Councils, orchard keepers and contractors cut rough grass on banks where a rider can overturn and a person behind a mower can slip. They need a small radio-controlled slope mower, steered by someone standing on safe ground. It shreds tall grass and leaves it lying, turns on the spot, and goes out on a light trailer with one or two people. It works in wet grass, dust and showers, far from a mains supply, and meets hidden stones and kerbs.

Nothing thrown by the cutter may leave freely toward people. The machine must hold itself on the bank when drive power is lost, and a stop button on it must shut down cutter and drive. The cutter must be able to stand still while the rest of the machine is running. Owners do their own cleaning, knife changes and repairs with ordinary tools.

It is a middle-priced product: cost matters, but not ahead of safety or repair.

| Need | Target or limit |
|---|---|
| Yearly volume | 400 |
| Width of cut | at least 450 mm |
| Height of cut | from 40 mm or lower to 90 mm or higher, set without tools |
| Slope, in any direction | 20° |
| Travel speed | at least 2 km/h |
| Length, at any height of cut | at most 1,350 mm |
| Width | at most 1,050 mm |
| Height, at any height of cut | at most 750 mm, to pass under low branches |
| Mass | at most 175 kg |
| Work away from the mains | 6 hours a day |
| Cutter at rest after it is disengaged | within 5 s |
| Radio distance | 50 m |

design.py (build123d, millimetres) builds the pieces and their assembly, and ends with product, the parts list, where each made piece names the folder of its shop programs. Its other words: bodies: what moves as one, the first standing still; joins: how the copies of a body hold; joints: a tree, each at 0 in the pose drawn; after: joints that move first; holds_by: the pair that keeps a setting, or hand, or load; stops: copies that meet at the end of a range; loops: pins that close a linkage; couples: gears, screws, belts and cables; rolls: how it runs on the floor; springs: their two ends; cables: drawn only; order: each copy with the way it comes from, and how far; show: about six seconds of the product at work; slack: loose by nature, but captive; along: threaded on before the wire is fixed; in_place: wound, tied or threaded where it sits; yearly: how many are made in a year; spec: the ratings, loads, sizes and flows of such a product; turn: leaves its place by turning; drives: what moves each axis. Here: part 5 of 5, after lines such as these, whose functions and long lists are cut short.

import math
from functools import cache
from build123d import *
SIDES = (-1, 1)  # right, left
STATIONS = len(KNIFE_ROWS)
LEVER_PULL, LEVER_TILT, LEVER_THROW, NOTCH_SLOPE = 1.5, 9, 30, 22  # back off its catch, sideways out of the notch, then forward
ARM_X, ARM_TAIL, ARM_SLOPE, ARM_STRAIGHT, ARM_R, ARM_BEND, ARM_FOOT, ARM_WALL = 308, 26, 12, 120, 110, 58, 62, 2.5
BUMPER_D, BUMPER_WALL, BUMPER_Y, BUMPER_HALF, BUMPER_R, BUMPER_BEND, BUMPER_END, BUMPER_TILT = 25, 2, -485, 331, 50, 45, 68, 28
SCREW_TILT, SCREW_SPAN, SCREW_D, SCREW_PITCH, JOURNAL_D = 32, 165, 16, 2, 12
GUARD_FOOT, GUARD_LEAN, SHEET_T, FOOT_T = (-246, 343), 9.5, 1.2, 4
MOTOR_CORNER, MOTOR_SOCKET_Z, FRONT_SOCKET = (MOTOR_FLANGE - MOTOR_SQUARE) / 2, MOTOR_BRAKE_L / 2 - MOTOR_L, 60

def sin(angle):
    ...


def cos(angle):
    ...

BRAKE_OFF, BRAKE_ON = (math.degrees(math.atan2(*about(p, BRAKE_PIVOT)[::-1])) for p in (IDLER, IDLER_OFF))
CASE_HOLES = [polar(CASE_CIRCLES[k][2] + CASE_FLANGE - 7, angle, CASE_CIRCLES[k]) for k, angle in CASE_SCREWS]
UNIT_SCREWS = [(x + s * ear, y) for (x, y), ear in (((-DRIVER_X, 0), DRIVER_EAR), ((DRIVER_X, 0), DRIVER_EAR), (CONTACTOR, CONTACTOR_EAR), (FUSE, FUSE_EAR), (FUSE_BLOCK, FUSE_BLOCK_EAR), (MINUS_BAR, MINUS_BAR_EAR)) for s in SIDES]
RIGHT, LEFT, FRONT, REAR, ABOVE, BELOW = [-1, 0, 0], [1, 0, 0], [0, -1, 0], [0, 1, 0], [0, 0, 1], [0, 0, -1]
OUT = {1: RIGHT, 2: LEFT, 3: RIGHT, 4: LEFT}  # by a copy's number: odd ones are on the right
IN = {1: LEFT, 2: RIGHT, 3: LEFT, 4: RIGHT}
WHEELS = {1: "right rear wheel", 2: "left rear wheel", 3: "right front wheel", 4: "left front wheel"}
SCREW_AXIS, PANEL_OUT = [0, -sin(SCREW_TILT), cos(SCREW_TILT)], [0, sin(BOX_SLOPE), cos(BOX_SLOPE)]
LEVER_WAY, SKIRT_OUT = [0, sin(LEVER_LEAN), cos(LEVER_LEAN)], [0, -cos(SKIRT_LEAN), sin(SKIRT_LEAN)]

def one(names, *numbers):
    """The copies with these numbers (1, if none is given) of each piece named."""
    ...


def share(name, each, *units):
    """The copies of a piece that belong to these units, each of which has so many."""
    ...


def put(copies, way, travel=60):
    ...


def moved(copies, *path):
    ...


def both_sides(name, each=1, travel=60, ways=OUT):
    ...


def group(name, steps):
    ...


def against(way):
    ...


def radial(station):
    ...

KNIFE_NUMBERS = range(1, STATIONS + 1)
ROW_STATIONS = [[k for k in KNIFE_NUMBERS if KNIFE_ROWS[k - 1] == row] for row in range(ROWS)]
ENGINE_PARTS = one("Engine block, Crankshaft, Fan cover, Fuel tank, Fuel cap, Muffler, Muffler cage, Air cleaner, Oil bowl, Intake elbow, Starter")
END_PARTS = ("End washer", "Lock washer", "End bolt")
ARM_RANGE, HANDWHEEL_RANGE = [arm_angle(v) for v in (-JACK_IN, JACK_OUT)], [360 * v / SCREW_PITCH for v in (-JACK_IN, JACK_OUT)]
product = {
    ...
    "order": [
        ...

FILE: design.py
        group("rotor", [
            "Rotor tube-1", put("@rotor end 1", RIGHT), put("@rotor end 2", LEFT),
            *[put(share("Lug", 2, *row), radial(row[0]), 30) for row in ROW_STATIONS],
            *[step for k in KNIFE_NUMBERS for step in (put(f"@knife {k}", radial(k), 40), put(f"Knife bolt-{k}", LEFT if k < STATIONS else RIGHT, 35))],
            *[moved(f"Knife nut-{k}", [-22 if k < STATIONS else 22, 0, 0], [50 * v for v in radial(k)]) for k in KNIFE_NUMBERS]]),
        put("@rotor", BELOW, 260),
        *[step for k, cover, bolt in ((1, "Bearing cover-1", "Housing screw"), (2, "Bearing cap-1", "Cap bolt")) for step in (
            put(f"Bearing housing-{k}", OUT[k], 90), put(one("Inner ring, Outer ring", k), OUT[k], 90), put(cover, OUT[k], 90), put(share(bolt, 4, 1), OUT[k]))],
        *[step for k in (1, 2) for step in (group(f"skid {k}", [f"Skid-{k}", put(f"Slot filler-{k}", IN[k])]), put(f"@skid {k}", BELOW, 100))], *both_sides("Skid bolt", 2), *both_sides("Skid nut", 2, 25, IN),

        group("clutch lever", ["Lever boss-1", put("Lever rod-1", LEVER_WAY), put("Cable eye-1", FRONT), put(one("Lever race, Lever ball"), RIGHT, 20)]),
        moved("@clutch lever", [0, 2.2, 0], [11.7, 0, 0], [0, -15, 0], [0, 0, 150]), put("Lever spacer-1", BELOW, 40), put("Lever screw-1", RIGHT, 70), put("Lever nut-1", LEFT, 20),
        put("Handle nut-1", LEVER_WAY), put("T-handle-1", LEVER_WAY),
        group("clutch sensor", ["Clutch sensor-1", put("Sensor nut-1", RIGHT, 30)]), put("@clutch sensor", LEFT, 40), put("Sensor nut-2", RIGHT, 20), put("Sensor plug-1", RIGHT), {"put": ["Post tie-1"], "in_place": "tied"},
        put(one("Alternator, Alternator rotor"), LEFT, 500), put(one("Alternator washer", 1, 2, 3), RIGHT), put(one("Alternator bolt", 1, 2, 3), RIGHT),
        group("belt cover", ["Belt cover-1", put(one("Belt guard nut", 3, 4), ABOVE, 10)]), moved("@belt cover", [0, -60, 0], [0, 0, 250]), put(one("Belt guard bolt", 3, 4), BELOW),
        put("Bearing housing-4", LEFT, 40), put(share("Stand bolt", 4, 1), LEFT, 30), put("Cross shaft-1", RIGHT, 180), put(one("Inner ring, Outer ring", 4), LEFT, 60),
        put("Bearing housing-3", RIGHT, 90), put(one("Inner ring, Outer ring", 3), RIGHT, 90), put("Bearing cover-2", RIGHT, 90), put(share("Housing screw", 4, 2), RIGHT),
        put("Coupling key-1", REAR, 15), put(one("Coupling", 1, 2) + one("Coupling spider"), LEFT, 120),
        {"group": "engine", "steps": [{"put": ENGINE_PARTS}, put(one("Cage screw", 1, 2), RIGHT), moved(one("Cage screw", 3, 4), [10, 0, 0], [0, 0, 150]), put("Crank key-1", REAR, 15), put("Crank pulley-1", RIGHT)]},
        put(one("Engine shim", 1, 2, 3, 4), ABOVE), moved("@engine", [32, 0, 0], [0, 0, 300]), put(one("Engine washer", 1, 2, 3, 4), BELOW), put(one("Engine bolt", 1, 2, 3, 4), BELOW), put(one("Set screw", 1, 2), REAR, 15),
        {"put": ["Alternator belt-1"], "in_place": "opened"},
        group("belt guard", ["Belt guard-1", put(one("Belt guard nut", 1, 2), ABOVE, 10)]), put("@belt guard", REAR, 280), put(one("Belt guard bolt", 1, 2), BELOW),
        group("shaft guard", ["Shaft guard-1", put("Guard flange-1", RIGHT)]), put("@shaft guard", ABOVE, 220), put(one("Guard screw", 1, 2), RIGHT),

        group("flap", ["Flap-1", *both_sides("Flap cheek"), put("Skirt-1", against(SKIRT_OUT), 20), put("Curtain strip-2", against(SKIRT_OUT), 20),
                       put(one("Curtain bolt", 5, 6, 7, 8), SKIRT_OUT, 25), put(one("Curtain nut", 5, 6, 7, 8), against(SKIRT_OUT), 20)]),
        put("@flap", FRONT, 100), *both_sides("Flap screw", 2), *both_sides("Flap nut", 1, 20, IN), *both_sides("Flap spring", 1, 40, IN), *both_sides("Spring arbor", 1, 50, IN),
        group("guard", ["Guard rim-1", put("Guard sheet-1", [0, sin(GUARD_LEAN), -cos(GUARD_LEAN)], 200), *both_sides("Guard foot")]),
        *[group(f"lamp {k}", [f"Lamp bracket-{k}", put(one("Lamp, Lamp lens", k), ABOVE), put(f"Lamp screw-{k}", BELOW)]) for k in (1, 2)],
        group("arms", [
            "Cross tube-1", *both_sides("Tube collar", 1, 200), put("Lift lever-2", RIGHT, 200), put("Lift lever-1", RIGHT, 200), *both_sides("Arm"), *both_sides("Guard spacer", 2),
            put(one("Nose", 1, 2), FRONT), *both_sides("Front motor plate"), *both_sides("Motor pad"), put("Bumper-1", ABOVE), put(one("Lamp boss", 1, 2), ABOVE),
            *both_sides("Cross tube plug"), put(one("Arm plug", 1, 2), [0, cos(ARM_SLOPE), sin(ARM_SLOPE)]), put(one("Nose plug", 1, 2), FRONT),
            *[put(f"Bumper plug-{k}", [s * cos(BUMPER_BEND), sin(BUMPER_BEND) * cos(BUMPER_TILT), sin(BUMPER_BEND) * sin(BUMPER_TILT)]) for k, s in enumerate(SIDES, 1)],
            *[step for k in (3, 4) for step in (put(one("Wheel motor, Brake cover, Gear head, Wheel shaft", k), OUT[k], 100), put(share("Motor screw", 4, k), OUT[k]), put(f"Motor plug-{k}", [0, cos(FRONT_SOCKET), sin(FRONT_SOCKET)], 20))],
            put("@lamp 1", ABOVE), put("@lamp 2", ABOVE), *both_sides("Lamp bolt", ways=IN), *both_sides("Lamp nut"), put(one("Lamp plug", 1, 2), REAR, 20), *[put(one(name, 11, 12), BELOW, 25) for name in ("Loom clip", "Clip screw")],
            moved("@guard", [0, -90, -8], [0, 0, 150]), *both_sides("Foot bolt", 2, 70), *both_sides("Foot nut", 2, 40, IN)]),
        put(one("Pivot block", 1, 2), ABOVE), put("@arms", ABOVE, 300), put(one("Pivot block", 3, 4), ABOVE), put(one("Block cover", 1, 2), ABOVE), put(one("Block screw", 1, 2, 3, 4), ABOVE, 100),
        group("height nut", ["Nut tube-1", put("Height nut-1", SCREW_AXIS, 30)]),
        group("jack", ["Height screw-1", put(one("Thrust housing ring, Thrust shaft ring"), SCREW_AXIS, 80), put("Trunnion-1", SCREW_AXIS, 80), put("Handwheel-1", SCREW_AXIS),
                       put("Handwheel pin-1", [0, cos(SCREW_TILT), sin(SCREW_TILT)], 30), put("@height nut", against(SCREW_AXIS)), *[put(copy, against(SCREW_AXIS), 110) for copy in one("Stop washer, Stop screw")]]),
        put("@jack", [0, cos(SCREW_TILT + 35), sin(SCREW_TILT + 35)], 60), put("Trunnion screw-1", RIGHT, 20), moved("Trunnion screw-2", [45, 0, 0], [0, 0, 200]), put("Anchor washer-1", LEFT, 20), put("Anchor screw-1", LEFT, 60), moved("Anchor nut-1", [-13.1, 0, 0], [0, 0, 150]),

        group("idler roller", ["Idler roller-1", put(one("Idler inner ring, Idler outer ring", 1), RIGHT), put(one("Idler inner ring, Idler outer ring", 2), RIGHT)]),
        group("idler arm", ["Idler arm-1", put("Idler shaft-1", LEFT), put("Idler stud-1", RIGHT), put("@idler roller", RIGHT), put("Idler washer-1", RIGHT), put("Idler screw-1", RIGHT)]),
        moved("Cable lever-1", [0, 80, 0], [0, 0, -120]), put("@idler arm", RIGHT, 80), put("Idler nut-1", LEFT, 60), put("Return spring-1", REAR, 40), put("Cable spring-1", REAR, 40), put("Cable end-1", REAR, 30),
        *[step for k, way in ((1, FRONT), (2, ABOVE)) for step in (group(f"adjuster {k}", [f"Cable adjuster-{k}", put(f"Adjuster nut-{k}", against(way), 20)]), put(f"@adjuster {k}", way, 20))],
        group("rotor brake", ["Brake lever-1", put("Brake lining-1", ABOVE, 20)]), moved("@rotor brake", [0, -50 * cos(BRAKE_OFF), -50 * sin(BRAKE_OFF)], [-80, 0, 0]), put("Brake screw-1", RIGHT),
        put(one("Pulley key", 1, 2), REAR, 15), put(one("Rotor pulley, Drive pulley"), RIGHT), *[put(one(name, 5, 6), RIGHT) for name in END_PARTS],
        {"put": one("Cutter belt", 1, 2), "in_place": "wound"},  # endless belts, rolled over the pulleys' rims with the idler let off
        put("Belt case-1", RIGHT, 100), put(share("Case screw", len(CASE_HOLES), 1), RIGHT, 20),

        *[step for k in (1, 2) for step in (put(one("Wheel motor, Brake cover, Gear head, Wheel shaft", k), OUT[k], 100), put(share("Motor screw", 4, k), OUT[k]), put(f"Motor plug-{k}", REAR, 20))],
        *[step for k in WHEELS for step in (
            group(f"hub {k}", [f"Hub-{k}", put(f"Hub flange-{k}", OUT[k])]), put(f"Wheel key-{k}", REAR, 15), put(f"@hub {k}", OUT[k]), *[put(one(name, k), OUT[k]) for name in END_PARTS],
            group(f"wheel {k}", [f"Tyre-{k}", put(f"Rim half-{2 * k - 1}", IN[k]), put(f"Rim half-{2 * k}", OUT[k]), put(share("Rim bolt", 4, k), OUT[k]), put(share("Rim nut", 4, k), IN[k])]),
            put(f"@wheel {k}", OUT[k], 100), put(share("Wheel bolt", 4, k), OUT[k]))],

        group("box", [
            "Box body-1", put("Right box end-1", RIGHT), put("Left box end-1", LEFT), put("Clinch nut-1", LEFT, 10), put("Clinch nut-2", RIGHT, 10), put(one("Clinch nut", 3, 4), BELOW, 10), put(one("Clinch nut", 5, 6), REAR, 10),
            put(one("Grommet", 1, 2, 3, 4), ABOVE, 10), put("Fan-1", LEFT, 10), put(one("Fan screw", 1, 2, 3, 4), RIGHT), put(one("Fan nut", 1, 2, 3, 4), LEFT, 20), put("Charge socket-1", RIGHT), put(one("Socket screw", 1, 2), RIGHT)]),
        put("@box", REAR, 100), put(one("Box bolt", 1, 2, 3, 4), ABOVE), put(one("Box nut", 1, 2, 3, 4), BELOW), put(one("Tab bolt", 1, 2), FRONT, 100), {"put": one("Cable tie", 1, 2), "in_place": "tied"},
        group("gear plate", [
            "Gear plate-1", put(one("Standoff", 1, 2, 3, 4), REAR), put(one("Motor driver", 1, 2) + one("Contactor, Main fuse, Fuse block, Minus bar, Receiver"), FRONT), put(share("Unit screw", len(UNIT_SCREWS), 1), FRONT),
            put("Control board-1", FRONT), put(one("Board screw", 1, 2, 3, 4), FRONT), put(one("Motor plug", 5, 6, 7, 8), FRONT, 20)]),
        put("@gear plate", ABOVE, 250), put(one("Gear plate screw", 1, 2, 3, 4), REAR),
        # Each battery gets its leads and boots on the bench
        *[group(f"battery {k}", [f"Battery-{k}", put(share("Terminal boot", 2, k), REAR, 20)]) for k in (1, 2, 3, 4)],
        put("Battery mat-1", ABOVE, 280), *[put(f"@battery {k}", ABOVE, 280) for k in (1, 2, 3, 4)], put("Battery strap-1", ABOVE, 280), put(one("Strap screw", 1, 2), ABOVE, 20),
        group("panel", ["Panel-1", put("Stop guard-1", PANEL_OUT), put(one("Stop button, Key switch, Voltmeter, Aerial"), PANEL_OUT), put(one("Panel nut", 1, 2, 3, 4), against(PANEL_OUT))]),
        put("@panel", PANEL_OUT), *both_sides("Panel bolt"),
        group("lid", ["Lid-1", put("Lid seal-1", against(PANEL_OUT), 15), *both_sides("Latch keeper"), put(one("Latch rivet", 1, 2), RIGHT), put(one("Latch rivet", 3, 4), LEFT)]),
        put("@lid", ABOVE),
        *both_sides("Latch"), put(one("Latch rivet", 5, 6), RIGHT), put(one("Latch rivet", 7, 8), LEFT),
    ],
    "show": [
        {"move": {"clutch.turn": -LEVER_PULL}, "seconds": 0.1},
        {"move": {"clutch.lean": -LEVER_TILT}, "seconds": 0.2},
        {"move": {"clutch.turn": LEVER_THROW}, "seconds": 0.4},
        {"move": {"handwheel": -1800}, "seconds": 0.9},
        {"move": {"handwheel": 0}, "seconds": 0.8},
        {"move": {"clutch.turn": -LEVER_PULL}, "seconds": 0.4},
        {"move": {"clutch.lean": 0}, "seconds": 0.2},
        {"move": {"clutch.turn": 0}, "seconds": 0.1},
        {"light": True, "seconds": 0.2},
        {"move": {"roll": 900, "engine": -2160, "flap": 25}, "seconds": 3, "steady": True},  # the knives cut forward and upward
    ],
    "spec": {
        "size": [900, 1160, 550],
        "grams": 140000,
        "volts": 24,
        "work": [{"drive": "handwheel", "by": "hand", "out": "height", "travel": ARM_RANGE[1] - ARM_RANGE[0], "newtons": 140000}],  # 630 N on the front axle, 222 ahead of the pivot
        "loads": [{"joint": "rotor", "newton_metres": 18}, {"joint": "engine", "newton_metres": 18}, *({"joint": name, "newton_metres": 80} for name in WHEELS.values())],
    },
}
